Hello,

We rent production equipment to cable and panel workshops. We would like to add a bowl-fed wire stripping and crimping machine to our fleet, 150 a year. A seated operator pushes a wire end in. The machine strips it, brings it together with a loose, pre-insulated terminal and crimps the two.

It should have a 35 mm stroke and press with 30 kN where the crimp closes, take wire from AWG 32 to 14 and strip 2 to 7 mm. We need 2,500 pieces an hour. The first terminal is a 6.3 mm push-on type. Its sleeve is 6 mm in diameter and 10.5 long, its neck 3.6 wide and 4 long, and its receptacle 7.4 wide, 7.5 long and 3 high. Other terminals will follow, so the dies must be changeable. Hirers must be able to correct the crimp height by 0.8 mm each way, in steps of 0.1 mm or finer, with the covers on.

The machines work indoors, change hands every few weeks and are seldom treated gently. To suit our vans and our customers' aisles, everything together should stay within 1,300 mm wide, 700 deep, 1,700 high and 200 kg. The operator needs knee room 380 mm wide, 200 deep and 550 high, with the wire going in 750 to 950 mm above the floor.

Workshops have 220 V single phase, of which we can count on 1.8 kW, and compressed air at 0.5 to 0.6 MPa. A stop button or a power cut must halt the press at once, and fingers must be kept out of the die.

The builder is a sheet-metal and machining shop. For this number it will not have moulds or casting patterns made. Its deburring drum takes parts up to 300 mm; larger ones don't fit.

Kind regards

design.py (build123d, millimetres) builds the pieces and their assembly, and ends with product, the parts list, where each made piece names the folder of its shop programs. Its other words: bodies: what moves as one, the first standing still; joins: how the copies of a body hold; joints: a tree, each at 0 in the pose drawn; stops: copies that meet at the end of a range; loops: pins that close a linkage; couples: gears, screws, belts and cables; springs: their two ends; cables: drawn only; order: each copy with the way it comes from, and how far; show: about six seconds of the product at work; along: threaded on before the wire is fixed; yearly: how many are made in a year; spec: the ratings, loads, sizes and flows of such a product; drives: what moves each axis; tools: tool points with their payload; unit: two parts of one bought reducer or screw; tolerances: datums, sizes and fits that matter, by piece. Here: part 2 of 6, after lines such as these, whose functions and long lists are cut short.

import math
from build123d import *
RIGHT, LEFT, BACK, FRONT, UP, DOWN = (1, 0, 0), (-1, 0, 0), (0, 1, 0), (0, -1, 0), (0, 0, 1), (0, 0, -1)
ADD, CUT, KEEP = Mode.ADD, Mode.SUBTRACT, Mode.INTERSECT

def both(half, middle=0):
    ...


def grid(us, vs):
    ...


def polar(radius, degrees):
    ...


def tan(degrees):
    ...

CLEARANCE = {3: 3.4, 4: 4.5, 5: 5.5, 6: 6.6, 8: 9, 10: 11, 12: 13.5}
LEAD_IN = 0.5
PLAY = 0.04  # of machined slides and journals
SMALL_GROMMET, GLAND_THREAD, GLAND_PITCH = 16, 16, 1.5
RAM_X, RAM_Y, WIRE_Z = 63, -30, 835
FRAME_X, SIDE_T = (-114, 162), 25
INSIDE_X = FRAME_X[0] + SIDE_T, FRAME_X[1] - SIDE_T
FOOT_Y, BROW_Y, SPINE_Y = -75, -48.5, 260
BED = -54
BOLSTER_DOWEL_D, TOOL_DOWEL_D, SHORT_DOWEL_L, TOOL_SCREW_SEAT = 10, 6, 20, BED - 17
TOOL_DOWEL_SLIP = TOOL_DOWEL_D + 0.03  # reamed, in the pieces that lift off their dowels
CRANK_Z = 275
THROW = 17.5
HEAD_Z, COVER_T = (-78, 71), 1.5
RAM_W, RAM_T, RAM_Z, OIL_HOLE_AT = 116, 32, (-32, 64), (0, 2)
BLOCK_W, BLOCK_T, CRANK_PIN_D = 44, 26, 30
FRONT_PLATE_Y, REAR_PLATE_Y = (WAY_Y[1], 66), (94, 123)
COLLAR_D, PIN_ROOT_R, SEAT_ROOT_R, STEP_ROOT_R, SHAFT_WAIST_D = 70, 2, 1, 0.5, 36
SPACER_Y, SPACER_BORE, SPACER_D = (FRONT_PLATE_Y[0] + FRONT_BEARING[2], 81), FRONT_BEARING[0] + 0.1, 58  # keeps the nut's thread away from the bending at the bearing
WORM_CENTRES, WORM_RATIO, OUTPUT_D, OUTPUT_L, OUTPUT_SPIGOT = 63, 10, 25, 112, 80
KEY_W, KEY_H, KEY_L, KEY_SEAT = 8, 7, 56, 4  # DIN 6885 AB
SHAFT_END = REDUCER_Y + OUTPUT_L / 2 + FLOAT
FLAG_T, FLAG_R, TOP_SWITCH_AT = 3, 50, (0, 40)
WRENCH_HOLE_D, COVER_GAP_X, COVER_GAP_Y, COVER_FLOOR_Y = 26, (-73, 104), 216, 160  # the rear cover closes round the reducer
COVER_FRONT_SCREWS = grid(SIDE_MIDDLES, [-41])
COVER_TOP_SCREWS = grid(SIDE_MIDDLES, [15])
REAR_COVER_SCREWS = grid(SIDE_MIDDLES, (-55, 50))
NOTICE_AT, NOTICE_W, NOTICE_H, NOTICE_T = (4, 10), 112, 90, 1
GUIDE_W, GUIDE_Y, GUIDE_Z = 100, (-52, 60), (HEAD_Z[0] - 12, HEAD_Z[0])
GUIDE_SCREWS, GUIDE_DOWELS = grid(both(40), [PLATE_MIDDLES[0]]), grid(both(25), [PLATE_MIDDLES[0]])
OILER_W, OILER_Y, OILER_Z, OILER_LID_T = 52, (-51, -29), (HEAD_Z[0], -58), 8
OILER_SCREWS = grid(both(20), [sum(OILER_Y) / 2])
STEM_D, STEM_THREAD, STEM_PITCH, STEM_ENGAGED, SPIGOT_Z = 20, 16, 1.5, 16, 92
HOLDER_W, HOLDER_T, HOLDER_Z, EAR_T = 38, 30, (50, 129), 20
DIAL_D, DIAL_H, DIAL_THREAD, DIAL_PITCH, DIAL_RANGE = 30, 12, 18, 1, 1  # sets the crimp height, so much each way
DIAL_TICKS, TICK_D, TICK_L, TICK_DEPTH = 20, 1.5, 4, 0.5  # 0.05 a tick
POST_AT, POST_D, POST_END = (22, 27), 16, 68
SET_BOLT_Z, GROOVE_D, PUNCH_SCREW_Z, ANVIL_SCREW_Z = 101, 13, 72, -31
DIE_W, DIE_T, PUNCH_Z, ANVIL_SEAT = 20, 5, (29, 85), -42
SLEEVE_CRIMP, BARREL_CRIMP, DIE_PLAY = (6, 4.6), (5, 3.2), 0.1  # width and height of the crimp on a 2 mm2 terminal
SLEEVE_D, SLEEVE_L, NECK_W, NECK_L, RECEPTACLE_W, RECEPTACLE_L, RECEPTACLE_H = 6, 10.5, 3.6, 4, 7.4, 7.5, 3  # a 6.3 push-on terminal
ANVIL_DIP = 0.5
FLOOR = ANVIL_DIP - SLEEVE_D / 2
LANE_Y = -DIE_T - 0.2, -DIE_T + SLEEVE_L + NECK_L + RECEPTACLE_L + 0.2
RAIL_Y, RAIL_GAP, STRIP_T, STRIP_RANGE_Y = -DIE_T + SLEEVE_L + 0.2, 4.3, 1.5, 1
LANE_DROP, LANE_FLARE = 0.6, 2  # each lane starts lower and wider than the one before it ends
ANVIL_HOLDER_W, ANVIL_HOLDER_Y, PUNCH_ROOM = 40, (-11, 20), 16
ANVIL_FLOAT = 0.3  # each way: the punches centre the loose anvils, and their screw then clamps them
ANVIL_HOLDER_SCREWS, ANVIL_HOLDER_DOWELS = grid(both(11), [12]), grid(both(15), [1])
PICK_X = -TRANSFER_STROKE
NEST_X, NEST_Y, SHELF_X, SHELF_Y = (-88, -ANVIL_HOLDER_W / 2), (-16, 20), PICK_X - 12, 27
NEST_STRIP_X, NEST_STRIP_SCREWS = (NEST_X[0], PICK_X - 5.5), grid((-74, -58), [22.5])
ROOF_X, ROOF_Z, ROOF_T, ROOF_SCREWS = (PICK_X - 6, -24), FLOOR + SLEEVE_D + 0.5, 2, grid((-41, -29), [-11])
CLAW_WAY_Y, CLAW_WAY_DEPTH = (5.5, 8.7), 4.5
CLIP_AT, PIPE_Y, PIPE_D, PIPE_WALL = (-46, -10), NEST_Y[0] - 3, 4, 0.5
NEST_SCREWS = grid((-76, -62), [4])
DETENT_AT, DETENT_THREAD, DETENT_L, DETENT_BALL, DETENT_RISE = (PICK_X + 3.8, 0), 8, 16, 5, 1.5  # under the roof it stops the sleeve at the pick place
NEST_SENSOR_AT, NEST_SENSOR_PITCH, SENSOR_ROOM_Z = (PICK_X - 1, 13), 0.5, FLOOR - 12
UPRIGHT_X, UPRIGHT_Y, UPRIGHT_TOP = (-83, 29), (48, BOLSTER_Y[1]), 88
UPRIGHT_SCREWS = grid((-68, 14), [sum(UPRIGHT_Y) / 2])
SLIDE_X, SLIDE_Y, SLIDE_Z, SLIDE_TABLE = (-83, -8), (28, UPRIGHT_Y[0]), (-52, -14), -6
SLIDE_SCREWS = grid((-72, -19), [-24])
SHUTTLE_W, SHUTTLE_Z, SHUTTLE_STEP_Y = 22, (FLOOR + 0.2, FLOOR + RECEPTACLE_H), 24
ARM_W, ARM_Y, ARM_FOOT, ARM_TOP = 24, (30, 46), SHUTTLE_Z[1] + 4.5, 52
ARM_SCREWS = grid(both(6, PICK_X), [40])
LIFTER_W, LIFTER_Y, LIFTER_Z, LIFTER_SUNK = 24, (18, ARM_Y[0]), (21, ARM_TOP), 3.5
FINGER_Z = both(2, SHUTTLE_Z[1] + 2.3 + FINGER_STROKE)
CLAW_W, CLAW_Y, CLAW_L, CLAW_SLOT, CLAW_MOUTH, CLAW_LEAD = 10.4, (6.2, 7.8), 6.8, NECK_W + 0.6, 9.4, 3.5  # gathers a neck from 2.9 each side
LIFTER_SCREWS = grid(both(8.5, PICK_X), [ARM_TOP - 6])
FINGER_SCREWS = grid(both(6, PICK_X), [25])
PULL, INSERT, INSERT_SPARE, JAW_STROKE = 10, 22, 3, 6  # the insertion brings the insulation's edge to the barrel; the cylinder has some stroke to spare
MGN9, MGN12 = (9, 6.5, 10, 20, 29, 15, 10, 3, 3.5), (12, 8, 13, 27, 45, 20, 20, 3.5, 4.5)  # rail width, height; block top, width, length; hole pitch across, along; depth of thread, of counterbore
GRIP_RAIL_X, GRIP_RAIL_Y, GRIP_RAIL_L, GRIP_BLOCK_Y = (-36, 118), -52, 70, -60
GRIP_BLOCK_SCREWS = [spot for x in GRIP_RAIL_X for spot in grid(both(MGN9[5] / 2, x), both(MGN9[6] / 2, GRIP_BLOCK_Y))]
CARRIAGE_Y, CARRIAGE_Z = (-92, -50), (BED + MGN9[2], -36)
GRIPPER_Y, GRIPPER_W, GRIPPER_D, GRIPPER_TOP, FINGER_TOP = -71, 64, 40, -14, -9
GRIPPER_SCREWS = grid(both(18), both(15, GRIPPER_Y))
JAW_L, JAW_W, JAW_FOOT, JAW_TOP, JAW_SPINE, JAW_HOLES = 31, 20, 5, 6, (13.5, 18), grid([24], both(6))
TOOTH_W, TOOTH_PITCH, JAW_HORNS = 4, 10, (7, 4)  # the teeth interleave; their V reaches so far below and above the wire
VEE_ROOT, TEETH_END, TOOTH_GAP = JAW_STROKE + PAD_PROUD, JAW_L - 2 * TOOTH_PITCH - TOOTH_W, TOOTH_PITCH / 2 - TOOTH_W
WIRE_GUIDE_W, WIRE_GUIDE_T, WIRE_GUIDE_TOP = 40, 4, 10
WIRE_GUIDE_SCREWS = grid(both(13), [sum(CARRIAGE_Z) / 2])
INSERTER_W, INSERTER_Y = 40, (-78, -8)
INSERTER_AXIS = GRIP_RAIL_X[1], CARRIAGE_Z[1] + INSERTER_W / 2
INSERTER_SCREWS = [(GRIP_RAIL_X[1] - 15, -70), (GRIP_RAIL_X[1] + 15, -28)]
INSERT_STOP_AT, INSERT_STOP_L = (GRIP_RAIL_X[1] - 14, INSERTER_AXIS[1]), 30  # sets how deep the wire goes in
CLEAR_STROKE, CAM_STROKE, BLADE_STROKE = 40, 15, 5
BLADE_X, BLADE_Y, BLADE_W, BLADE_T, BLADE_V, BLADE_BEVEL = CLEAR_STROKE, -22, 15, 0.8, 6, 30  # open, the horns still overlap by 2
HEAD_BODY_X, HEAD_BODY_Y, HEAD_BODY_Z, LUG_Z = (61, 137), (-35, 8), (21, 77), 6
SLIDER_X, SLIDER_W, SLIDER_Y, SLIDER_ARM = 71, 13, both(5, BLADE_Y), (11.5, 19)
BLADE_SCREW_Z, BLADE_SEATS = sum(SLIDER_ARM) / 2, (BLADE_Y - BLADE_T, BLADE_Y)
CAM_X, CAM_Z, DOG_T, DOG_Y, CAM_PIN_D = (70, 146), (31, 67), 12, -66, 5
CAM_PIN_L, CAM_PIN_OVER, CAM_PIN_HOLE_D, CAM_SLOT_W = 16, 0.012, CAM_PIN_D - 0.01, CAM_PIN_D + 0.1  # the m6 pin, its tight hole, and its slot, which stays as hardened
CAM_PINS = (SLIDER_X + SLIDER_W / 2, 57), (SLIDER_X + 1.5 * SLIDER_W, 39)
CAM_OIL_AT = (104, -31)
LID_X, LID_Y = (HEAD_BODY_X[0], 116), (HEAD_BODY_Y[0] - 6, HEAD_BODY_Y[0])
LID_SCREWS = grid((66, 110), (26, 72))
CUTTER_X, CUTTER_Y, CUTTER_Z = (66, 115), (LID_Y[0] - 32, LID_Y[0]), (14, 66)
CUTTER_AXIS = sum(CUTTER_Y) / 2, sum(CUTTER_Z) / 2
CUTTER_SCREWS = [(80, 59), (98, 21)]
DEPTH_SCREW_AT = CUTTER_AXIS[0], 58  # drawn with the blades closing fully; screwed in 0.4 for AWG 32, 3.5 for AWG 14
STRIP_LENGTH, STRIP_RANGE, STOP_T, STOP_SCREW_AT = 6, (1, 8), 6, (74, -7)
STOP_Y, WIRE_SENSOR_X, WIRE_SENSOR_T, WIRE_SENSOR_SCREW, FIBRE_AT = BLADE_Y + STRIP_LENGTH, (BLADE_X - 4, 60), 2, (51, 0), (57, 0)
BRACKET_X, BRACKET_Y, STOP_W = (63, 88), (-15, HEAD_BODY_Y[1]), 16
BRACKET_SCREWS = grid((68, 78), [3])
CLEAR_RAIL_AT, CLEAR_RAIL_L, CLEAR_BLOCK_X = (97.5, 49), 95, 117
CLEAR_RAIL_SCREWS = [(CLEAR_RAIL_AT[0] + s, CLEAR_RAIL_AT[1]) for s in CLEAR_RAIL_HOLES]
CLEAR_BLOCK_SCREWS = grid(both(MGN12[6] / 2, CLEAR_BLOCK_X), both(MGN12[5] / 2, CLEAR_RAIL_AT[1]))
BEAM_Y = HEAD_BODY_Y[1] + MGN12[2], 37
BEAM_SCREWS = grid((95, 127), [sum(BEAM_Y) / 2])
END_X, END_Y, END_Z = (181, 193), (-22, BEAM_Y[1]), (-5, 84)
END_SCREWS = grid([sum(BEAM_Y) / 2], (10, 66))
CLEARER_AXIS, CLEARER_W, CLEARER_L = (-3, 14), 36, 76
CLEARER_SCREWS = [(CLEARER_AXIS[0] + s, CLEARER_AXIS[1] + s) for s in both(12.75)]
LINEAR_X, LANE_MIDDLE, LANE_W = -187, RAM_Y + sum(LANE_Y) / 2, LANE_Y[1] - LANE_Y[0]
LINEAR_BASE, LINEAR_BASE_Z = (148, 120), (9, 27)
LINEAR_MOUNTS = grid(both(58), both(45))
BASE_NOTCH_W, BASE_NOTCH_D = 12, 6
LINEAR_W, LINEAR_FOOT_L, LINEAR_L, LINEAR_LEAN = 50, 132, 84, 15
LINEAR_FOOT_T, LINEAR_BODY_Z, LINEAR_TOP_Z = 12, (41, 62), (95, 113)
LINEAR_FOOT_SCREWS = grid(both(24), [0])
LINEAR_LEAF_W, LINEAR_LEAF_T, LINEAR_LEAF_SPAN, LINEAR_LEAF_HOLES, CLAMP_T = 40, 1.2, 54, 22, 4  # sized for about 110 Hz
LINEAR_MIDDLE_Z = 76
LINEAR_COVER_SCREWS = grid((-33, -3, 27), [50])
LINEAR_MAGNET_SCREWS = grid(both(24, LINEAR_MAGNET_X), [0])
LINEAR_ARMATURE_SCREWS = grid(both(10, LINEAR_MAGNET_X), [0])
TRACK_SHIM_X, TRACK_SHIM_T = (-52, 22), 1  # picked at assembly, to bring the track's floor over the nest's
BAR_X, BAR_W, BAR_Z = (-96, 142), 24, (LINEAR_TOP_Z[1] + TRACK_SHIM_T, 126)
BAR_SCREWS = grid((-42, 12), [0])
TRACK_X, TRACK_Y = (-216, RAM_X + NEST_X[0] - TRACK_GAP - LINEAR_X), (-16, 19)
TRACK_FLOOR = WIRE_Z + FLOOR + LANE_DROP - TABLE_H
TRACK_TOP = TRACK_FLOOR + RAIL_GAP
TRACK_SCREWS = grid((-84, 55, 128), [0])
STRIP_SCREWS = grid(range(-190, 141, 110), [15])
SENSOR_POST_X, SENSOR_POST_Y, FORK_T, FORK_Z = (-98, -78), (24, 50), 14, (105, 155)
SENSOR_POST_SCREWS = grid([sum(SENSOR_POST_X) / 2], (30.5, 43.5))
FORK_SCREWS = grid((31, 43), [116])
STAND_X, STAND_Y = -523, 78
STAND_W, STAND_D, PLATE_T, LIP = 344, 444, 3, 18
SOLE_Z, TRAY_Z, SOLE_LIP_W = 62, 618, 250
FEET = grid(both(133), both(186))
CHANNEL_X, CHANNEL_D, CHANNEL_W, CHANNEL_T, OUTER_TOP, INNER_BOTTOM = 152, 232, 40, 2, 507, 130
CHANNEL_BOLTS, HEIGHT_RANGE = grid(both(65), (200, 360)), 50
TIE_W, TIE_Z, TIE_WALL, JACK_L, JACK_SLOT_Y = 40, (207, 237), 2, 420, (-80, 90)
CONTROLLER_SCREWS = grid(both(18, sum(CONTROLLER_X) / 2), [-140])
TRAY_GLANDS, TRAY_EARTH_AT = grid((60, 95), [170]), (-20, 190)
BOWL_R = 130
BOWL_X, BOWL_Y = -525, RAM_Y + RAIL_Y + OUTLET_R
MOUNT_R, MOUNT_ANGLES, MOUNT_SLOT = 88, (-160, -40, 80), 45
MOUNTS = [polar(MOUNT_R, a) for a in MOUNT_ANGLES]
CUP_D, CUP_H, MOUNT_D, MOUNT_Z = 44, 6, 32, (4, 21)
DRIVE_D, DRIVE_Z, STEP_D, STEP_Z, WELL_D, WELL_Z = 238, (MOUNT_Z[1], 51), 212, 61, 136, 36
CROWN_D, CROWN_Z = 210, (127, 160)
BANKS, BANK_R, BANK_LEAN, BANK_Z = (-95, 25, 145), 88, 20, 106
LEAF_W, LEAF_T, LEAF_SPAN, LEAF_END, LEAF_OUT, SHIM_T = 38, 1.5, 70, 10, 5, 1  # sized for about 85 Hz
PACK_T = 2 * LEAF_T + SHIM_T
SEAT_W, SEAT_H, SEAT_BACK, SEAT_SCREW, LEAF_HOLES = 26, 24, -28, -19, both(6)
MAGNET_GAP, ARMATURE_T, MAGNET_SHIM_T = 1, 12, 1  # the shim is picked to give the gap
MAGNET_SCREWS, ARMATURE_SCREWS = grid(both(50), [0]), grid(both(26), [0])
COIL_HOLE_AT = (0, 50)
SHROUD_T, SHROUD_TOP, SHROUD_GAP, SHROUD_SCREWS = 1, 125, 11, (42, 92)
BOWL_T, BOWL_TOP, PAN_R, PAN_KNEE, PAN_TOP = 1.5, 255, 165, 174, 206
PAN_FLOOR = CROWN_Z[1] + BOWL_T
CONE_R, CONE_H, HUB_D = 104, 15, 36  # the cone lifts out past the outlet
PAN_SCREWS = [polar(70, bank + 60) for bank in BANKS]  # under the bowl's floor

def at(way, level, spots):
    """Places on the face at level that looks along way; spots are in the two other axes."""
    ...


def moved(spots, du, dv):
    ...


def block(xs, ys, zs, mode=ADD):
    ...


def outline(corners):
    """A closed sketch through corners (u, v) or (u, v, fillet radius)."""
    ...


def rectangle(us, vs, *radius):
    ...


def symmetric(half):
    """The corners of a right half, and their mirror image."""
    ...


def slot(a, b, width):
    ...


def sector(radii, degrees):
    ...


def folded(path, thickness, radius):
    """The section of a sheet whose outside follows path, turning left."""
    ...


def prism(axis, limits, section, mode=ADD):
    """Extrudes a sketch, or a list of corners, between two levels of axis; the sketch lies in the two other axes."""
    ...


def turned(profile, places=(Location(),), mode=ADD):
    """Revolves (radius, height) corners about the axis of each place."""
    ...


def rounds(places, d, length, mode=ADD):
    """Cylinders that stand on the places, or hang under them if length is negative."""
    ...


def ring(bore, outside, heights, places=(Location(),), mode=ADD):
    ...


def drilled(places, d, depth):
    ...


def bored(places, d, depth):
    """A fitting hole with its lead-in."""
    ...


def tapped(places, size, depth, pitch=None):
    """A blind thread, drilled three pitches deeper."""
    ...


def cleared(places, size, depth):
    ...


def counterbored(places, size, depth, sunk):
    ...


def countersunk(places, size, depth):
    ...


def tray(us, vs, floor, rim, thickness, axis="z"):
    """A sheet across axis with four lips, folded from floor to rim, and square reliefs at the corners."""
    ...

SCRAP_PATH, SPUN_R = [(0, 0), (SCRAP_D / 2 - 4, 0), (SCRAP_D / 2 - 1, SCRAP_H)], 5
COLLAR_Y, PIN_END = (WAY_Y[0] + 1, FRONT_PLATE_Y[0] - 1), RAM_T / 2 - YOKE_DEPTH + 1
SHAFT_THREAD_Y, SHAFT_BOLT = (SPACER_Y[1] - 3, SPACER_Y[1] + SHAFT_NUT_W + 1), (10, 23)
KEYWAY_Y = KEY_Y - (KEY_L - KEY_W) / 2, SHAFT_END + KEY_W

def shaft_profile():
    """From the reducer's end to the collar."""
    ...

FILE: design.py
def pin_profile():
    r = (CRANK_PIN_D - PLAY) / 2
    return [(0, PIN_END), (r - 1, PIN_END), (r, PIN_END + 1), (r, COLLAR_Y[0], PIN_ROOT_R), (r + PIN_ROOT_R + 0.2, COLLAR_Y[0]), (r + PIN_ROOT_R + 0.2, COLLAR_Y[0] + 1), (0, COLLAR_Y[0] + 1)]


def keyway():
    return slot((0, KEYWAY_Y[0]), (0, KEYWAY_Y[1]), KEY_W)


def make_eccentric_shaft():
    with BuildPart() as shaft:
        turned(shaft_profile(), at(BACK, 0, [(0, 0)]))
        turned(pin_profile(), at(BACK, 0, [(0, THROW)]))
        prism("z", both(KEY_SEAT, OUTPUT_D / 2), keyway(), CUT)
        tapped(at(BACK, SHAFT_END, [(0, 0)]), *SHAFT_BOLT)
    return shaft.part


def make_bearing_spacer():
    with BuildPart() as spacer:
        ring(SPACER_BORE, SPACER_D, (0, SPACER_Y[1] - SPACER_Y[0]))
    return spacer.part


def make_flag():
    with BuildPart() as flag:
        rounds(at(BACK, 0, [(0, 0)]), 44, FLAG_T)
        prism("y", (0, FLAG_T), [(-8, 0), (8, 0), (8, FLAG_R, 2), (-8, FLAG_R, 2)])
        cleared(at(BACK, FLAG_T, [(0, 0)]), 10, FLAG_T)
        block(both(KEY_W / 2 + 0.1), (0, FLAG_T), both(KEY_H / 2 + 0.1, OUTPUT_D / 2 - KEY_SEAT + KEY_H / 2), CUT)  # the key's end clocks it
    return flag.part


def make_guide_plate():
    depth = GUIDE_Z[1] - GUIDE_Z[0]
    with BuildPart() as plate:
        prism("z", GUIDE_Z, rectangle(both(GUIDE_W / 2), GUIDE_Y, 3))
        bored(at(UP, GUIDE_Z[1], [(0, 0)]), STEM_D, depth)
        counterbored(at(DOWN, GUIDE_Z[0], GUIDE_SCREWS), 6, depth, 6)
        bored(at(UP, GUIDE_Z[1], GUIDE_DOWELS), TOOL_DOWEL_SLIP, depth)
        drilled(at(UP, GUIDE_Z[1], OILER_SCREWS), 4, depth)
        drilled(at(UP, GUIDE_Z[1], [POST_AT]), POST_THREAD, depth)
    return plate.part


def make_oil_box():
    with BuildPart() as box:
        prism("z", OILER_Z, rectangle(both(OILER_W / 2), OILER_Y, 2))
        prism("z", (OILER_Z[0] + 3, OILER_Z[1]), rectangle(both(14), both(8, sum(OILER_Y) / 2), 3.5), CUT)
        cleared(at(UP, OILER_Z[1], OILER_SCREWS), 4, OILER_Z[1] - OILER_Z[0])
        drilled(at(BACK, OILER_Y[1], [(0, OILER_Z[0] + 6)]), 2, 4)  # toward the stem; the felt wick that fills it is left out
    return box.part


def make_oil_box_lid():
    top = OILER_Z[1] + OILER_LID_T
    with BuildPart() as lid:
        prism("z", (OILER_Z[1], top), rectangle(both(OILER_W / 2), OILER_Y, 2))
        counterbored(at(UP, top, OILER_SCREWS), 4, OILER_LID_T, 4.5)
        drilled(at(UP, top, [(0, sum(OILER_Y) / 2)]), 4.5, OILER_LID_T)  # filler
    return lid.part


def make_head_cover():
    face, top = BROW_Y - COVER_T, HEAD_Z[1] + COVER_T
    with BuildPart() as cover:
        prism("x", FRAME_X, folded([(REAR_PLATE_Y[1], top), (face, top), (face, HEAD_Z[0])], COVER_T, COVER_T))
        block(both(OILER_W / 2 + 1), (face, BROW_Y), (HEAD_Z[0], OILER_Z[1] + OILER_LID_T + 1), CUT)
        cleared(at(FRONT, face, COVER_FRONT_SCREWS), 5, COVER_T)
        cleared(at(UP, top, COVER_TOP_SCREWS), 5, COVER_T)
        drilled(at(UP, top, [OIL_HOLE_AT]), 8, COVER_T)  # for the oil can
    return cover.part


def make_notice_plate():
    with BuildPart() as plate:
        prism("y", (-NOTICE_T, 0), rectangle(both(NOTICE_W / 2), both(NOTICE_H / 2), 6))
    return plate.part


def make_rear_cover():
    """Shuts the flag in, from above, behind and below."""
    back, top, bottom = SPINE_Y + COVER_T, HEAD_Z[1] + COVER_T, HEAD_Z[0] - COVER_T
    face = lambda spots: at(BACK, back, spots)
    with BuildPart() as cover:
        prism("x", FRAME_X, folded([(COVER_FLOOR_Y, bottom), (back, bottom), (back, top), (REAR_PLATE_Y[1] + 1, top)], COVER_T, COVER_T))
        prism("z", (HEAD_Z[1], top), rectangle(COVER_GAP_X, (0, COVER_GAP_Y), 3), CUT)
        for xs in (FRAME_X[0], INSIDE_X[0] + 1), (INSIDE_X[1] - 1, FRAME_X[1]):
            block(xs, (COVER_FLOOR_Y, back), (bottom, bottom + 4 * COVER_T), CUT)
        cleared(face(REAR_COVER_SCREWS), 5, COVER_T)
        drilled(face([TOP_SWITCH_AT]), 12.5, COVER_T)
        drilled(face([(0, 0)]), WRENCH_HOLE_D, COVER_T)  # for a socket wrench on the shaft's bolt
    return cover.part


# ------------------------------------------------------------------ crimp tool
STEM_TOP = CRANK_Z + RAM_Z[0] + STEM_ENGAGED
STEM_THREAD_Z = STEM_TOP - STEM_ENGAGED - 9


STEM_GROOVE, STEM_RELIEF = both(4 + DIAL_RANGE, SET_BOLT_Z), (STEM_THREAD_Z - 3, STEM_THREAD_Z)
DIAL_Z = HOLDER_Z[1], HOLDER_Z[1] + DIAL_H
DIAL_SCREW_Z = DIAL_Z[1] - 4
DIAL_THREAD_Z = DIAL_Z[0] + DIAL_RANGE + 0.5, DIAL_Z[1] + DIAL_RANGE + 1
DIAL_RELIEF = DIAL_THREAD_Z[1], DIAL_THREAD_Z[1] + 2
TICKS = [polar((DIAL_D + TICK_D) / 2 - TICK_DEPTH, k * 360 / DIAL_TICKS) for k in range(DIAL_TICKS)]
INDEX_AT = 0, TICK_DEPTH - (HOLDER_T + TICK_D) / 2
POST_SHOULDER = CRANK_Z + GUIDE_Z[0]
POST_THREAD, POST_RELIEF, POST_TOP, RELIEF = 10, (POST_SHOULDER, POST_SHOULDER + 3), POST_SHOULDER + 11, 1.2


def stem_profile():
    r, thread, fine, spigot, c = (STEM_D - PLAY) / 2, STEM_THREAD / 2, DIAL_THREAD / 2, (STEM_THREAD - PLAY) / 2, LEAD_IN
    groove, relief, start, (end, shoulder), neck = STEM_GROOVE, STEM_RELIEF, DIAL_THREAD_Z[0], DIAL_RELIEF, fine - RELIEF * DIAL_PITCH / STEM_PITCH
    return [(0, SPIGOT_Z), (spigot - c, SPIGOT_Z), (spigot, SPIGOT_Z + c), (spigot, groove[0]), (GROOVE_D / 2, groove[0]), (GROOVE_D / 2, groove[1]), (spigot, groove[1]), (spigot, start),
            (fine - c, start), (fine, start + c), (fine, end), (neck, end), (neck, shoulder), (r - c, shoulder), (r, shoulder + c),
            (r, relief[0]), (thread - RELIEF, relief[0]), (thread - RELIEF, relief[1]), (thread, relief[1]), (thread, STEM_TOP - 1), (thread - 1, STEM_TOP), (0, STEM_TOP)]


def make_stem():
    with BuildPart() as stem:
        turned(stem_profile())
        drilled(at(RIGHT, STEM_D / 2, [(0, DIAL_RELIEF[1] + 10)]), 5.5, STEM_D)  # for a tommy bar, to set the shut height once
    return stem.part


def make_height_dial():
    """The crimp's force goes through it, from the stem's fine thread into the punch holder."""
    with BuildPart() as dial:
        ring(DIAL_THREAD, DIAL_D, DIAL_Z)
        drilled(at(DOWN, DIAL_Z[0], TICKS), TICK_D, TICK_L)
        drilled(at(FRONT, -DIAL_D / 2, [(0, DIAL_SCREW_Z)]), 4, DIAL_D / 2)
    return dial.part


def post_profile():
    r, thread = (POST_D - PLAY) / 2, POST_THREAD / 2
    return [(0, POST_TOP), (thread - 1, POST_TOP), (thread, POST_TOP - 1), (thread, POST_RELIEF[1]), (thread - RELIEF, POST_RELIEF[1]), (thread - RELIEF, POST_SHOULDER), (r, POST_SHOULDER), (r, POST_END + 1), (r - 1, POST_END), (0, POST_END)]


def make_guide_post():
    with BuildPart() as post:
        turned(post_profile())
        drilled(at(RIGHT, POST_D / 2, [(0, POST_SHOULDER - 10)]), 4.5, POST_D)  # for a tommy bar
    return post.part


def make_punch_holder():
    x, y, top, (left, right), back = HOLDER_W / 2, HOLDER_T / 2, HOLDER_Z[1], both(13, POST_AT[0]), POST_AT[1] + 13
    with BuildPart() as holder:
        prism("z", HOLDER_Z, rectangle(both(x), both(y), 2))
        prism("z", (top - EAR_T, top), [(-x, -y, 2), (x, -y, 2), (x, 0, 10.5), (right, y - 3, 8), (right, back, 12), (left, back, 8), (left, y, 10.5), (-x, y, 2)])
        prism("y", (-y, DIE_T), rectangle(both((DIE_W + PLAY) / 2), (HOLDER_Z[0] - 10, PUNCH_Z[1]), 4.5), CUT)
        bored(at(UP, top, [(0, 0)]), STEM_THREAD, top - SPIGOT_Z + DIAL_RANGE + 0.5)
        drilled(at(UP, top, [INDEX_AT]), TICK_D, TICK_L)  # the dial is read against it
        bored(at(UP, top, [POST_AT]), POST_D, EAR_T)
        drilled(at(FRONT, -y, [(0, SET_BOLT_Z)]), 8, y)
        drilled(at(FRONT, DIE_T, [(0, PUNCH_SCREW_Z)]), 6, y)
    return holder.part


def punch(width, height):
    """A blade whose arch closes the crimp to this width and height at the bottom of the stroke."""
    x, half, crown = DIE_W / 2, width / 2 + DIE_PLAY, 2 * THROW + FLOOR - ANVIL_DIP + height
    with BuildPart() as blade:
        prism("y", (0, DIE_T), symmetric([(half + 3, PUNCH_Z[0]), (x, PUNCH_Z[0] + 12), (x, PUNCH_Z[1], 5)]))
        prism("y", (0, DIE_T), slot((0, PUNCH_Z[0] - 5), (0, crown - half), 2 * half), CUT)
        prism("y", (0, DIE_T), symmetric([(half + 1.5, PUNCH_Z[0]), (half - 1.5, PUNCH_Z[0] + 5)]), CUT)
        cleared(at(FRONT, 0, [(0, PUNCH_SCREW_Z)]), 6, DIE_T)
    return blade.part


def anvil(width):
    x, half = DIE_W / 2, width / 2
    with BuildPart() as blade:
        prism("y", (0, DIE_T), symmetric([(x, ANVIL_SEAT, 5), (x, FLOOR - 15), (half, FLOOR - 7, 4), (half, FLOOR)]))
        drilled(at(FRONT, 0, [(0, FLOOR - ANVIL_DIP + 4)]), 8, DIE_T)  # the seat
        cleared(at(FRONT, 0, [(0, ANVIL_SCREW_Z)]), 6, DIE_T)
    return blade.part


def make_sleeve_punch():
    return punch(*SLEEVE_CRIMP)


def make_barrel_punch():
    return punch(*BARREL_CRIMP)


def make_sleeve_anvil():
    return anvil(SLEEVE_CRIMP[0])


def make_barrel_anvil():
    return anvil(BARREL_CRIMP[0])


def make_anvil_holder():
    (front, back), xs = ANVIL_HOLDER_Y, both(ANVIL_HOLDER_W / 2)
    with BuildPart() as holder:
        prism("x", xs, [(front, BED), (back, BED), (back, FLOOR), (LANE_Y[0], FLOOR), (LANE_Y[0], FLOOR - 15), (front, FLOOR - 15)])
        block(both(PUNCH_ROOM / 2), (front, DIE_T), (FLOOR - 12, FLOOR), CUT)
        prism("y", (front, DIE_T), rectangle(both(DIE_W / 2 + ANVIL_FLOAT), (ANVIL_SEAT, FLOOR - 7), 4.5), CUT)
        block(xs, (DIE_T, CLAW_WAY_Y[1]), (FLOOR - CLAW_WAY_DEPTH, FLOOR), CUT)
        drilled(at(FRONT, DIE_T, [(0, ANVIL_SCREW_Z)]), 6, back - DIE_T)
        tapped(at(DOWN, BED, ANVIL_HOLDER_SCREWS), 6, 15)
        bored(at(DOWN, BED, ANVIL_HOLDER_DOWELS), TOOL_DOWEL_SLIP, SHORT_DOWEL_L / 2 + 1)
    return holder.part


def lane(xs, ys):
    """A lane along x with a flared mouth."""
    return [(xs[0], ys[0] - LANE_FLARE), (xs[0] + 10, ys[0]), (xs[1], ys[0]), (xs[1], ys[1]), (xs[0] + 10, ys[1]), (xs[0], ys[1] + LANE_FLARE)]


def rail_strip(xs, edge, back, level, screws):
    """The rail over a lane: its mouth is bent up and flared, and slots set its edge to the terminal."""
    levels = level - 1, level + 3 * LANE_FLARE
    prism("y", (edge, back), folded([(xs[0], level + LANE_FLARE), (xs[0] + 9, level), (xs[1], level)], STRIP_T, STRIP_T))
    prism("z", levels, [(xs[0] - 7, edge), (xs[0] + 7, edge), (xs[0] - 7, edge + 2 * LANE_FLARE)], CUT)
    for x, y in screws:
        prism("z", levels, slot((x, y - STRIP_RANGE_Y), (x, y + STRIP_RANGE_Y), CLEARANCE[3]), CUT)


def make_nest():
    middle, width = sum(CLAW_WAY_Y) / 2, CLAW_WAY_Y[1] - CLAW_WAY_Y[0]
    with BuildPart() as nest:
        block(NEST_X, NEST_Y, (BED, FLOOR))
        block(NEST_X, (NEST_Y[0], LANE_Y[0]), (FLOOR, ROOF_Z))
        block((NEST_X[0], SHELF_X), (LANE_Y[1], SHELF_Y), (BED, FLOOR + RAIL_GAP))
        prism("z", (FLOOR, ROOF_Z), lane(NEST_X, LANE_Y), CUT)
        prism("z", (FLOOR - CLAW_WAY_DEPTH, FLOOR), slot((PICK_X - CLAW_W / 2 - 0.5, middle), (NEST_X[1], middle), width), CUT)
        prism("y", (NEST_Y[0] + 6, NEST_Y[1]), rectangle((SHELF_X + 2, -26), (BED + 8, SENSOR_ROOM_Z), 5.5), CUT)  # room for the sensor
        drilled(at(UP, FLOOR, [DETENT_AT]), DETENT_THREAD, FLOOR - SENSOR_ROOM_Z + 2)
        drilled(at(UP, FLOOR, [NEST_SENSOR_AT]), 5, FLOOR - SENSOR_ROOM_Z + 2)
        tapped(at(DOWN, BED, NEST_SCREWS), 6, 15)
        tapped(at(FRONT, NEST_Y[0], [CLIP_AT]) + at(UP, ROOF_Z, ROOF_SCREWS) + at(UP, FLOOR + RAIL_GAP, NEST_STRIP_SCREWS), 3, 8)
    return nest.part


def make_nest_strip():
    level = FLOOR + RAIL_GAP
    with BuildPart() as strip:
        rail_strip(NEST_STRIP_X, RAIL_Y, SHELF_Y, level, NEST_STRIP_SCREWS)
        block((SHELF_X, NEST_STRIP_X[1]), (LANE_Y[1] - STRIP_RANGE_Y, SHELF_Y), (level, level + STRIP_T), CUT)  # room for the finger
    return strip.part


def make_nest_roof():
    """Holds the first sleeve down, so that it can pass the detent only by pressing it in."""
    with BuildPart() as roof:
        prism("z", (ROOF_Z, ROOF_Z + ROOF_T), rectangle(ROOF_X, (NEST_Y[0], CLAW_Y[0] - 1), 2))
        cleared(at(UP, ROOF_Z + ROOF_T, ROOF_SCREWS), 3, ROOF_T)
    return roof.part


# ------------------------------------------------------------------ terminal transfer
def make_upright():
    with BuildPart() as plate:
        prism("y", UPRIGHT_Y, [(UPRIGHT_X[0], BED), (UPRIGHT_X[1], BED), (UPRIGHT_X[1], UPRIGHT_TOP, 6), (UPRIGHT_X[0], UPRIGHT_TOP, 6)])
        drilled(at(FRONT, UPRIGHT_Y[0], SLIDE_SCREWS), 4, UPRIGHT_Y[1] - UPRIGHT_Y[0])
        tapped(at(DOWN, BED, UPRIGHT_SCREWS), 6, 15)
    return plate.part


def make_shuttle():
    """Its nose is the hard stop of the queue; at the die its wall takes the push of the wire."""
    (left, right), stop, wall, nose, top = both(SHUTTLE_W / 2, PICK_X), PICK_X + RECEPTACLE_W / 2, LANE_Y[1], LANE_Y[1] - RECEPTACLE_L - 0.2, SHUTTLE_Z[1]
    with BuildPart() as shuttle:
        prism("z", SHUTTLE_Z, [(left, wall + LANE_FLARE), (left + 6, wall), (stop, wall), (stop, nose), (right, nose, 2), (right, ARM_Y[1]), (left, ARM_Y[1])])
        block((left, right), (SHUTTLE_STEP_Y, ARM_Y[1]), (SLIDE_TABLE, SHUTTLE_Z[0]))
        prism("z", SHUTTLE_Z, slot((PICK_X, wall - 1.6), (stop, wall - 1.6), 3.2), CUT)  # clears the receptacle's corner
        cleared(at(UP, top, ARM_SCREWS), 3, top - SLIDE_TABLE)
    return shuttle.part


def make_transfer_arm():
    sole, web = SHUTTLE_Z[1], ARM_Y[0] + 6
    with BuildPart() as arm:
        prism("x", both(ARM_W / 2, PICK_X), [(ARM_Y[0], sole), (ARM_Y[1], sole), (ARM_Y[1], ARM_FOOT), (web, ARM_FOOT), (web, ARM_TOP), (ARM_Y[0], ARM_TOP)])
        cleared(at(UP, ARM_FOOT, ARM_SCREWS), 3, ARM_FOOT - sole)
        drilled(at(FRONT, ARM_Y[0], LIFTER_SCREWS), 3, web - ARM_Y[0])
    return arm.part


def make_transfer_finger():
    """Its pointed claw straddles the terminal's neck, and its underside keeps the receptacle down."""
    sole, tip, x = FINGER_Z[0], FINGER_Z[0] - CLAW_L, CLAW_W / 2
    with BuildPart() as finger:
        prism("z", FINGER_Z, moved(symmetric([(10, LIFTER_Y[1] - 0.5), (10, LIFTER_Y[0] + 3), (x, LIFTER_Y[0]), (x, CLAW_Y[0])]), PICK_X, 0))
        block(both(x, PICK_X), CLAW_Y, (tip, sole))
        prism("y", CLAW_Y, moved(symmetric([(CLAW_MOUTH / 2, tip), (CLAW_SLOT / 2, tip + CLAW_LEAD), (CLAW_SLOT / 2, sole)]), PICK_X, 0), CUT)
        countersunk(at(DOWN, sole, FINGER_SCREWS), 3, FINGER_Z[1] - sole)
    return finger.part


# ------------------------------------------------------------------ wire grip
def make_carriage():
    left, (step, right), depth = GRIP_RAIL_X[0] - MGN9[3] / 2 - 3, both(INSERTER_W / 2, GRIP_RAIL_X[1]), CARRIAGE_Z[1] - CARRIAGE_Z[0]
    top = lambda spots: at(UP, CARRIAGE_Z[1], spots)
    with BuildPart() as plate:
        prism("z", CARRIAGE_Z, [(left, CARRIAGE_Y[0], 2), (right, CARRIAGE_Y[0], 2), (right, -20, 2), (step, -20, 2), (step, CARRIAGE_Y[1], 7), (left, CARRIAGE_Y[1], 2)])
        counterbored(top(GRIP_BLOCK_SCREWS), 3, depth, 4.5)
        drilled(top(GRIPPER_SCREWS), 3, depth)
        drilled(top(INSERTER_SCREWS), 4, depth)
        tapped(at(FRONT, CARRIAGE_Y[0], WIRE_GUIDE_SCREWS), 3, 8)
    return plate.part


def jaw(side, teeth, pad_end):
    """The right (1) or left (-1) jaw, open, about the gripper's middle. Its V's lift and centre any wire and hold a thick one; its pad holds a thin one."""
    (below, above), (inside, outside), root, foot = JAW_HORNS, JAW_SPINE, VEE_ROOT, FINGER_TOP + JAW_FOOT
    sided = lambda corners: [(side * u, v) for u, v in corners]
    with BuildPart() as part:
        prism("z", (FINGER_TOP, JAW_TOP), sided(rectangle(JAW_SPINE, (-JAW_W / 2, JAW_L))))
        prism("z", (FINGER_TOP, foot), sided([(outside, -JAW_W / 2), (GRIPPER_W / 2, -JAW_W / 2), (GRIPPER_W / 2, JAW_W / 2), (outside, JAW_L)]))
        prism("z", (FINGER_TOP, JAW_TOP), sided(rectangle((JAW_STROKE, inside), (-JAW_W / 2, pad_end))))
        for k in teeth:
            end = JAW_L - k * TOOTH_PITCH / 2
            prism("y", (end - TOOTH_W, end), sided([(inside, FINGER_TOP), (inside, JAW_TOP), (root - above, JAW_TOP), (root - above, above), (root, 0), (root - below, -below), (root - below, FINGER_TOP)]))
        cleared(at(UP, foot, sided(JAW_HOLES)), 3, JAW_FOOT)
    return part.part


def make_right_jaw():
    return jaw(1, (0, 2, 4), TEETH_END)


def make_left_jaw():
    return jaw(-1, (1, 3), TEETH_END - TOOTH_GAP)


def make_wire_guide():
    x, face = WIRE_GUIDE_W / 2, CARRIAGE_Y[0] - WIRE_GUIDE_T
    with BuildPart() as guide:
        prism("y", (face, CARRIAGE_Y[0]), symmetric([(x, CARRIAGE_Z[0] - 2, 2), (x, WIRE_GUIDE_TOP, 3), (10, WIRE_GUIDE_TOP, 2), (2, 1), (2, -1.5, 1.5)]))
        cleared(at(FRONT, face, WIRE_GUIDE_SCREWS), 3, WIRE_GUIDE_T)
    return guide.part


# ------------------------------------------------------------------ stripper
def make_stripper_beam():
    left, foot, depth = CLEAR_RAIL_AT[0] - CLEAR_RAIL_L / 2 - 1, (85, 160), BEAM_Y[1] - BEAM_Y[0]
    with BuildPart() as beam:
        prism("y", BEAM_Y, [(foot[0], BED), (foot[1], BED), (foot[1], END_Z[0], 9), (END_X[0], END_Z[0]), (END_X[0], END_Z[1]), (147, END_Z[1], 4), (147, 60, 9), (left, 60, 4), (left, END_Z[0], 4), (foot[0], END_Z[0], 9)])
        tapped(at(FRONT, BEAM_Y[0], CLEAR_RAIL_SCREWS), 3, 7)
        drilled(at(FRONT, BEAM_Y[0], [INSERTER_AXIS]), CLEARANCE[5], depth)
        drilled(at(FRONT, BEAM_Y[0], [INSERT_STOP_AT]), 6, depth)
        tapped(at(DOWN, BED, BEAM_SCREWS), 6, 15)
        tapped(at(RIGHT, END_X[0], END_SCREWS), 6, 15)
    return beam.part


def make_end_plate():
    depth = END_X[1] - END_X[0]
    with BuildPart() as plate:
        prism("x", END_X, rectangle(END_Y, END_Z, 3))
        cleared(at(RIGHT, END_X[1], END_SCREWS), 6, depth)
        drilled(at(LEFT, END_X[0], [CLEARER_AXIS]), 13.5, depth)
        counterbored(at(LEFT, END_X[0], CLEARER_SCREWS), 5, depth, 5)
    return plate.part

def make_stripper_body():
    (left, right), (front, back), (bottom, top) = HEAD_BODY_X, HEAD_BODY_Y, HEAD_BODY_Z
    with BuildPart() as body:
        prism("y", HEAD_BODY_Y, [(left, bottom), (right - 22, bottom, 7), (right - 22, LUG_Z), (right, LUG_Z), (right, top), (left, top)])
        block((SLIDER_X, SLIDER_X + 2 * SLIDER_W), (front, SLIDER_Y[1]), HEAD_BODY_Z, CUT)  # way of the blade slides
        block(HEAD_BODY_X, (front, SLIDER_Y[0]), CAM_Z, CUT)  # way of the cam
        counterbored(at(FRONT, SLIDER_Y[0], CLEAR_BLOCK_SCREWS), 3, back - SLIDER_Y[0], 13)
        tapped(at(FRONT, front, LID_SCREWS), 4, 8)
        tapped(at(DOWN, bottom, BRACKET_SCREWS), 3, 7)
        tapped(at(RIGHT, right, [CLEARER_AXIS]), 6, 12)
        drilled(at(UP, top, [CAM_OIL_AT]), 3.4, top - CAM_Z[1])  # oil hole
    return body.part


def make_stripper_lid():
    depth = LID_Y[1] - LID_Y[0]
    with BuildPart() as lid:
        prism("y", LID_Y, rectangle(LID_X, (CUTTER_Z[0], HEAD_BODY_Z[1]), 2))
        countersunk(at(FRONT, LID_Y[0], LID_SCREWS), 4, depth)
        drilled(at(FRONT, LID_Y[0], CUTTER_SCREWS), 4, depth)
    return lid.part


def make_blade_cam():
    front, back, dog = HEAD_BODY_Y[0] + PLAY, SLIDER_Y[0], CAM_X[1] - DOG_T
    with BuildPart() as cam:
        prism("z", (CAM_Z[0] + PLAY / 2, CAM_Z[1] - PLAY / 2), [(CAM_X[0], front), (dog, front), (dog, DOG_Y), (CAM_X[1], DOG_Y), (CAM_X[1], back), (CAM_X[0], back)])
        for (x, z), rise in zip(CAM_PINS, (-BLADE_STROKE, BLADE_STROKE)):
            prism("y", (front, back), slot((x, z), (x + CAM_STROKE, z + rise), CAM_SLOT_W), CUT)
        cleared(at(RIGHT, CAM_X[1], [CUTTER_AXIS]), 5, DOG_T)
        drilled(at(RIGHT, CAM_X[1], [DEPTH_SCREW_AT]), 5, DOG_T)
    return cam.part


def blade_slide(k):
    """The slide of the upper (0) or lower (1) blade; the blades' backs meet in the slides' middle plane. Air and slug pass behind the blade."""
    up = (1, -1)[k]
    left, right = both((SLIDER_W - PLAY) / 2, CAM_PINS[k][0])
    tip, top, (low, high) = BLADE_X - BLADE_W / 2 - 3, HEAD_BODY_Z[1] + (3, -5)[k], sorted(up * z for z in SLIDER_ARM)
    ys, seat = (SLIDER_Y[0] + PLAY / 2, SLIDER_Y[1]), BLADE_SEATS[k]
    with BuildPart() as slide:
        prism("y", ys, [(tip, low), (right, low), (right, top), (left, top), (left, high, (2, 4.5)[k]), (tip, high)])
        block(both(BLADE_W / 2 + PLAY, BLADE_X), (seat, ys[1]), (low, high), CUT)
        drilled(at(BACK, seat, [(BLADE_X, up * BLADE_SCREW_Z)]), 3, seat - ys[0])
        bored(at(FRONT, ys[0], [CAM_PINS[k]]), CAM_PIN_HOLE_D, ys[1] - ys[0])
    return slide.part


def make_upper_slide():
    return blade_slide(0)


def make_lower_slide():
    return blade_slide(1)


def make_blade():
    """Lies flat with its back on z = 0, the root of its V at the origin and its mouth toward -y."""
    x, end, run = BLADE_W / 2, SLIDER_ARM[1] - BLADE_STROKE, BLADE_T / tan(BLADE_BEVEL) * math.sqrt(2)
    with BuildPart() as blade:
        prism("z", (0, BLADE_T), symmetric([(0, 0), (BLADE_V, -BLADE_V), (x, -BLADE_V), (x, end)]))
        with BuildPart(mode=CUT):
            for z, shift in (0, 0), (BLADE_T, run):
                with BuildSketch(Plane.XY.offset(z)):
                    Polygon((0, shift), (-2 * x, shift - 2 * x), (2 * x, shift - 2 * x), align=None)
            loft(ruled=True)
        cleared(at(UP, BLADE_T, [(0, BLADE_SCREW_Z - BLADE_STROKE)]), 3, BLADE_T)
    return blade.part


def make_stop_bracket():
    bottom, top = STOP_T / 2, HEAD_BODY_Z[0]
    with BuildPart() as bracket:
        prism("z", (-bottom, top), rectangle(BRACKET_X, BRACKET_Y, 2))
        block((BRACKET_X[0], STOP_SCREW_AT[0] + STOP_W / 2 + PLAY), BRACKET_Y, (-bottom, bottom), CUT)  # leaves a rib that keeps the wire stop square
        counterbored(at(DOWN, bottom, BRACKET_SCREWS), 3, top - bottom, 7)
        tapped(at(DOWN, bottom, [STOP_SCREW_AT]), 4, 12)
    return bracket.part


def make_wire_stop():
    left, face, (x, y), half = WIRE_SENSOR_X[0], STOP_Y + WIRE_SENSOR_T, STOP_SCREW_AT, STOP_W / 2
    with BuildPart() as stop:
        prism("z", both(STOP_T / 2), [(left, face), (x + half, face), (x + half, y + 10), (x - half, y + 10), (x - half, face + STOP_T, 4.5), (left, face + STOP_T)])
        drilled(at(FRONT, face, [WIRE_SENSOR_SCREW]), 3, STOP_T)
        drilled(at(FRONT, face, [FIBRE_AT]), 3.1, STOP_T)
        prism("z", both(STOP_T / 2), slot((x, y + STRIP_LENGTH - STRIP_RANGE[1]), (x, y + STRIP_LENGTH - STRIP_RANGE[0]), 4.2), CUT)
    return stop.part


# ------------------------------------------------------------------ linear feeder
def leaning(z, side):
    """Where the left (-1) or right (1) leaf seat of the linear feeder lies at height z."""
    return side * LINEAR_L / 2 - (z - LINEAR_BODY_Z[0]) * tan(LINEAR_LEAN), z


LINEAR_LEAVES = [Pos(leaning(LINEAR_MIDDLE_Z, side)[0], 0, LINEAR_MIDDLE_Z) * Rot(0, -LINEAR_LEAN, 0) * Rot(0, 0, 90 - 90 * side) for side in (-1, 1)]


def linear_leaf_holes(level, end):
    return [leaf * hole for leaf in LINEAR_LEAVES for hole in at(RIGHT, level, grid(both(LINEAR_LEAF_HOLES / 2), [end * LINEAR_LEAF_SPAN / 2]))]


def make_linear_base():
    depth = LINEAR_BASE_Z[1] - LINEAR_BASE_Z[0]
    with BuildPart() as base:
        prism("z", LINEAR_BASE_Z, rectangle(both(LINEAR_BASE[0] / 2), both(LINEAR_BASE[1] / 2), 5))
        counterbored(at(UP, LINEAR_BASE_Z[1], LINEAR_MOUNTS), 5, depth, 7)
        counterbored(at(DOWN, LINEAR_BASE_Z[0], LINEAR_FOOT_SCREWS), 6, depth, 8)
        prism("z", (LINEAR_BASE_Z[0], LINEAR_BASE_Z[0] + BASE_NOTCH_D), slot((0, -LINEAR_BASE[1] / 2), (0, -LINEAR_W / 2), BASE_NOTCH_W), CUT)
    return base.part


def make_linear_weight():
    top = LINEAR_BASE_Z[1] + LINEAR_FOOT_T
    with BuildPart() as weight:
        prism("z", (LINEAR_BASE_Z[1], top), rectangle(both(LINEAR_FOOT_L / 2), both(LINEAR_W / 2), 2))
        drilled(at(UP, top, LINEAR_FOOT_SCREWS), 9, LINEAR_FOOT_T)
    return weight.part


def make_linear_body():
    foot, top = LINEAR_BASE_Z[1] + LINEAR_FOOT_T, LINEAR_BODY_Z[1]
    with BuildPart() as body:
        prism("y", both(LINEAR_W / 2), [leaning(foot, -1), leaning(foot, 1), leaning(top, 1), leaning(top, -1)])
        tapped(at(DOWN, foot, LINEAR_FOOT_SCREWS), 6, 12)
        tapped(at(UP, top, LINEAR_MAGNET_SCREWS), 4, 8)
        tapped(linear_leaf_holes(0, -1), 5, 9)
        for way in FRONT, BACK:
            tapped(at(way, way[1] * LINEAR_W / 2, LINEAR_COVER_SCREWS), 4, 7)
    return body.part


def make_linear_top():
    bottom, top = LINEAR_TOP_Z
    with BuildPart() as carrier:
        prism("y", both(LINEAR_W / 2 - 3), [leaning(bottom, -1), leaning(bottom, 1), leaning(top, 1), leaning(top, -1)])
        tapped(linear_leaf_holes(0, 1), 5, 9)
        counterbored(at(UP, top, LINEAR_ARMATURE_SCREWS), 4, top - bottom, 8)
        drilled(at(UP, top, BAR_SCREWS), 5, top - bottom)
    return carrier.part


def make_linear_leaf():
    with BuildPart() as leaf:
        prism("x", (0, LINEAR_LEAF_T), rectangle(both(LINEAR_LEAF_W / 2), both(LINEAR_LEAF_SPAN / 2 + 8), 2))
        cleared(at(RIGHT, LINEAR_LEAF_T, grid(both(LINEAR_LEAF_HOLES / 2), both(LINEAR_LEAF_SPAN / 2))), 5, LINEAR_LEAF_T)
    return leaf.part


def make_linear_clamp():
    with BuildPart() as clamp:
        prism("x", (0, CLAMP_T), rectangle(both(LINEAR_LEAF_W / 2), both(8), 2))
        cleared(at(RIGHT, CLAMP_T, grid(both(LINEAR_LEAF_HOLES / 2), [0])), 5, CLAMP_T)
    return clamp.part


def make_linear_cover():
    bottom, top = LINEAR_BODY_Z[0], LINEAR_TOP_Z[1] - 1
    corner = lambda z, side: (leaning(z, side)[0] + 2 * side, z, 3)
    with BuildPart() as cover:
        prism("y", (0, COVER_T), [corner(bottom, -1), corner(bottom, 1), corner(top, 1), corner(top, -1)])
        cleared(at(FRONT, 0, LINEAR_COVER_SCREWS), 4, COVER_T)
        prism("y", (0, COVER_T), slot((-2, 80), (-2, 94), 7), CUT)  # for a feeler gauge at the magnet's gap
    return cover.part


def make_track_shim():
    with BuildPart() as shim:
        prism("z", (LINEAR_TOP_Z[1], BAR_Z[0]), rectangle(TRACK_SHIM_X, both(BAR_W / 2), 2))
        cleared(at(UP, BAR_Z[0], BAR_SCREWS), 5, TRACK_SHIM_T)
    return shim.part


def make_track_bar():
    depth = BAR_Z[1] - BAR_Z[0]
    with BuildPart() as bar:
        block(BAR_X, both(BAR_W / 2), BAR_Z)
        counterbored(at(UP, BAR_Z[1], BAR_SCREWS), 5, depth, 6)
        counterbored(at(DOWN, BAR_Z[0], TRACK_SCREWS), 4, depth, 5)
    return bar.part


FORK_X = SENSOR_POST_X[0] - FORK_T, SENSOR_POST_X[0]
BEAM_AT, BEAM_HOLE_D, FORK_TIP = (sum(FORK_X) / 2, 7), 3.4, -3  # the beam meets the receptacles, which queue without gaps


def make_track():
    with BuildPart() as track:
        block(TRACK_X, TRACK_Y, (BAR_Z[1], TRACK_TOP))
        prism("z", (TRACK_FLOOR, TRACK_TOP), lane(TRACK_X, both(LANE_W / 2)), CUT)
        drilled(at(UP, TRACK_FLOOR, TRACK_SCREWS), 4, TRACK_FLOOR - BAR_Z[1])
        drilled(at(UP, TRACK_FLOOR, [BEAM_AT]), BEAM_HOLE_D, TRACK_FLOOR - BAR_Z[1])
        drilled(at(UP, TRACK_TOP, STRIP_SCREWS), 3, TRACK_TOP - BAR_Z[1])
    return track.part


def make_track_strip():
    with BuildPart() as strip:
        rail_strip((TRACK_X[0], TRACK_X[1] - 1), RAM_Y + RAIL_Y - LANE_MIDDLE, TRACK_Y[1] + 1, TRACK_TOP, STRIP_SCREWS)
        drilled(at(UP, TRACK_TOP + STRIP_T, [BEAM_AT]), BEAM_HOLE_D + 2 * STRIP_RANGE_Y, STRIP_T)
    return strip.part


def make_sensor_post():
    with BuildPart() as post:
        block(SENSOR_POST_X, SENSOR_POST_Y, (0, FORK_Z[0] + 22))
        tapped(at(DOWN, 0, SENSOR_POST_SCREWS), 6, 15)
        drilled(at(LEFT, SENSOR_POST_X[0], FORK_SCREWS), 4, SENSOR_POST_X[1] - SENSOR_POST_X[0])
    return post.part


# ------------------------------------------------------------------ bowl stand
def make_stand_sole():
    levels, y = (SOLE_Z - PLATE_T, SOLE_Z), STAND_D / 2
    with BuildPart() as sole:
        prism("z", levels, rectangle(both(STAND_W / 2), both(y - 12), 30))
        prism("x", both(SOLE_LIP_W / 2), folded([(y, SOLE_Z - LIP), (y, SOLE_Z), (-y, SOLE_Z), (-y, SOLE_Z - LIP)], PLATE_T, PLATE_T))
        cleared(at(UP, SOLE_Z, FEET), 12, PLATE_T)
        prism("z", levels, slot(*grid([0], JACK_SLOT_Y), CLEARANCE[12]), CUT)
    return sole.part


def make_stand_tray():
    floor, bowl = TRAY_Z - PLATE_T, (BOWL_X - STAND_X, BOWL_Y - STAND_Y)
    with BuildPart() as plate:
        tray(both(STAND_W / 2), both(STAND_D / 2), floor, floor + LIP, PLATE_T)
        for a in MOUNT_ANGLES:
            prism("z", (floor, TRAY_Z), slot(*moved([polar(MOUNT_R, a), polar(MOUNT_R + MOUNT_SLOT, a)], *bowl), CLEARANCE[8]), CUT)
        cleared(at(UP, TRAY_Z, CONTROLLER_SCREWS), 5, PLATE_T)
        cleared(at(UP, TRAY_Z, [TRAY_EARTH_AT]), 4, PLATE_T)
        drilled(at(UP, TRAY_Z, TRAY_GLANDS), GLAND_THREAD + 0.5, PLATE_T)
        drilled(at(UP, TRAY_Z, moved([COIL_HOLE_AT], *bowl)), SMALL_GROMMET, PLATE_T)
    return plate.part


def channel(web, half, flange, levels):
    prism("z", levels, folded([(web - flange, -half), (web, -half), (web, half), (web - flange, half)], CHANNEL_T, CHANNEL_T))


def make_outer_post():
    with BuildPart() as post:
        channel(CHANNEL_X, CHANNEL_D / 2, CHANNEL_W, (SOLE_Z, OUTER_TOP))
        cleared(at(RIGHT, CHANNEL_X, CHANNEL_BOLTS), 8, CHANNEL_T)
    return post.part


def make_inner_post():
    web = CHANNEL_X - CHANNEL_T
    with BuildPart() as post:
        channel(web, CHANNEL_D / 2 - CHANNEL_T - 0.7, CHANNEL_W - CHANNEL_T, (INNER_BOTTOM, TRAY_Z - PLATE_T))
        for y, z in CHANNEL_BOLTS:
            prism("x", (web - CHANNEL_T, web), slot((y, z - HEIGHT_RANGE / 2), (y, z + HEIGHT_RANGE / 2), CLEARANCE[8]), CUT)
    return post.part


def make_stand_tie():
    length, (bottom, top) = both(CHANNEL_X - 2 * CHANNEL_T), TIE_Z
    with BuildPart() as tie:
        prism("x", length, rectangle(both(TIE_W / 2), TIE_Z, 2 * TIE_WALL))
        prism("x", length, rectangle(both(TIE_W / 2 - TIE_WALL), (bottom + TIE_WALL, top - TIE_WALL), TIE_WALL), CUT)
        cleared(at(UP, top, [(0, 0)]), 12, top - bottom)
    return tie.part


# ------------------------------------------------------------------ bowl feeder
SEATS = [Rot(0, 0, a) * Pos(BANK_R, 0, BANK_Z) for a in BANKS]
UPPER_SEATS = [seat * Rot(180, 0, 0) for seat in SEATS]
LEAN = Rot(BANK_LEAN, 0, 0)
SEAT_FOOT = STEP_Z - BANK_Z
SEAT_SCREWS = grid(both(6), [SEAT_SCREW])
SHROUD_SCREW_Z = (DRIVE_Z[1] + STEP_Z) / 2


def shroud_holes(radius, banks=BANKS):
    return [Rot(0, 0, bank + a) * at(RIGHT, radius, [(0, SHROUD_SCREW_Z)])[0] for bank in banks for a in SHROUD_SCREWS]


def seat_spots(seats):
    return [tuple((seat * Pos(spot)).position)[:2] for seat in seats for spot in SEAT_SCREWS]


def leaf_holes(seats, level):
    return [seat * LEAN * hole for seat in seats for hole in at(BACK, level, grid(LEAF_HOLES, [-LEAF_SPAN / 2]))]


DRIVE_RIM = [(DRIVE_D / 2 - 2, DRIVE_Z[0]), (DRIVE_D / 2, DRIVE_Z[0] + 2), (DRIVE_D / 2, DRIVE_Z[1] - 2), (DRIVE_D / 2 - 2, DRIVE_Z[1]), (STEP_D / 2, DRIVE_Z[1]), (STEP_D / 2, STEP_Z)]


def make_drive_base():
    with BuildPart() as base:
        turned([(0, DRIVE_Z[0]), *DRIVE_RIM, (WELL_D / 2, STEP_Z), (WELL_D / 2, WELL_Z), (0, WELL_Z)])
        tapped(at(DOWN, DRIVE_Z[0], MOUNTS), 8, 13)
        countersunk(at(DOWN, DRIVE_Z[0], seat_spots(SEATS)), 5, STEP_Z - DRIVE_Z[0])
        tapped(shroud_holes(STEP_D / 2), 4, 9)
        drilled(at(UP, WELL_Z, MAGNET_SCREWS), 6, WELL_Z - DRIVE_Z[0])
        drilled(at(UP, WELL_Z, [COIL_HOLE_AT]), 13.5, WELL_Z - DRIVE_Z[0])
    return base.part


def make_drive_crown():
    with BuildPart() as crown:
        rounds(at(UP, CROWN_Z[0], [(0, 0)]), CROWN_D, CROWN_Z[1] - CROWN_Z[0])
        for bank in BANKS:
            prism("z", (CROWN_Z[0], CROWN_Z[0] + SEAT_H), Rot(0, 0, bank) * outline(rectangle((BANK_R - 18, CROWN_D), (-48, 32), 7)), CUT)
        countersunk(at(UP, CROWN_Z[1], seat_spots(UPPER_SEATS)), 5, CROWN_Z[1] - CROWN_Z[0] - SEAT_H)
        tapped(at(DOWN, CROWN_Z[0], ARMATURE_SCREWS), 6, 15)
        tapped(at(UP, CROWN_Z[1], [(0, 0)]), 10, 22)
        tapped(at(UP, CROWN_Z[1], PAN_SCREWS), 6, 14)
    return crown.part


def make_spring_seat():
    top = SEAT_FOOT + SEAT_H
    face = lambda z: (-z * tan(BANK_LEAN) - PACK_T / 2 / math.cos(math.radians(BANK_LEAN)), z)
    with BuildPart() as seat:
        prism("x", both(SEAT_W / 2), [(SEAT_BACK, SEAT_FOOT), face(SEAT_FOOT), face(top), (SEAT_BACK, top)])
        tapped(at(DOWN, SEAT_FOOT, SEAT_SCREWS), 5, 13)
        tapped(leaf_holes([Location()], -PACK_T / 2), 6, 14)
    return seat.part


def make_magnet_shim():
    with BuildPart() as shim:
        prism("z", (WELL_Z, WELL_Z + MAGNET_SHIM_T), rectangle(both(MAGNET_SCREWS[1][0] + 7), both(18), 3))
        cleared(at(UP, WELL_Z + MAGNET_SHIM_T, MAGNET_SCREWS), 6, MAGNET_SHIM_T)
    return shim.part


def leaf_plate(thickness, heights):
    with BuildPart() as plate:
        prism("y", (0, thickness), rectangle(both(LEAF_W / 2, LEAF_OUT), (min(heights) - LEAF_END, max(heights) + LEAF_END), 2))
        cleared(at(FRONT, 0, grid(LEAF_HOLES, heights)), 6, thickness)
    return plate.part


def make_bowl_leaf():
    return leaf_plate(LEAF_T, both(LEAF_SPAN / 2))


def make_leaf_shim():
    return leaf_plate(SHIM_T, [0])


def make_leaf_clamp():
    return leaf_plate(CLAMP_T, [0])


def make_shroud():
    r = STEP_D / 2
    with BuildPart() as shroud:
        prism("z", (DRIVE_Z[1], SHROUD_TOP), sector((r, r + SHROUD_T), (3.5, 123.5)))
        for bank, side in (0, -1), (120, 1):
            with Locations(Rot(0, 0, bank) * Pos(BANK_R, 0, BANK_Z) * LEAN * Pos(0, side * (30 - SHROUD_GAP), 0)):
                Box(60, 60, 200, mode=CUT)
        cleared(shroud_holes(r + 2 * SHROUD_T, [0]), 4, 4 * SHROUD_T)
    return shroud.part


CUP_RIM, CUP_SEAT_D = [(CUP_D / 2 - 2, CUP_H), (CUP_D / 2, CUP_H - 2), (CUP_D / 2, 0)], MOUNT_D + 1


def make_mount_cup():
    with BuildPart() as cup:
        turned([(0, CUP_H), *CUP_RIM, (0, 0)])
        drilled(at(UP, CUP_H, [(0, 0)]), CUP_SEAT_D, CUP_H - MOUNT_Z[0])
        cleared(at(UP, CUP_H, [(0, 0)]), 8, CUP_H)
    return cup.part


PAN_PATH = [(5.5, CROWN_Z[1]), (BOWL_R + 4, CROWN_Z[1]), (PAN_R + BOWL_T, PAN_KNEE), (PAN_R + BOWL_T, PAN_TOP)]
CONE_PATH = [(CONE_R, PAN_FLOOR + BOWL_T), (HUB_D / 2 + 3, PAN_FLOOR + CONE_H), (5.5, PAN_FLOOR + CONE_H)]


def make_return_pan():
    with BuildPart() as pan:
        turned(folded(PAN_PATH, BOWL_T, SPUN_R))
        cleared(at(UP, PAN_FLOOR, PAN_SCREWS), 6, BOWL_T)
    return pan.part
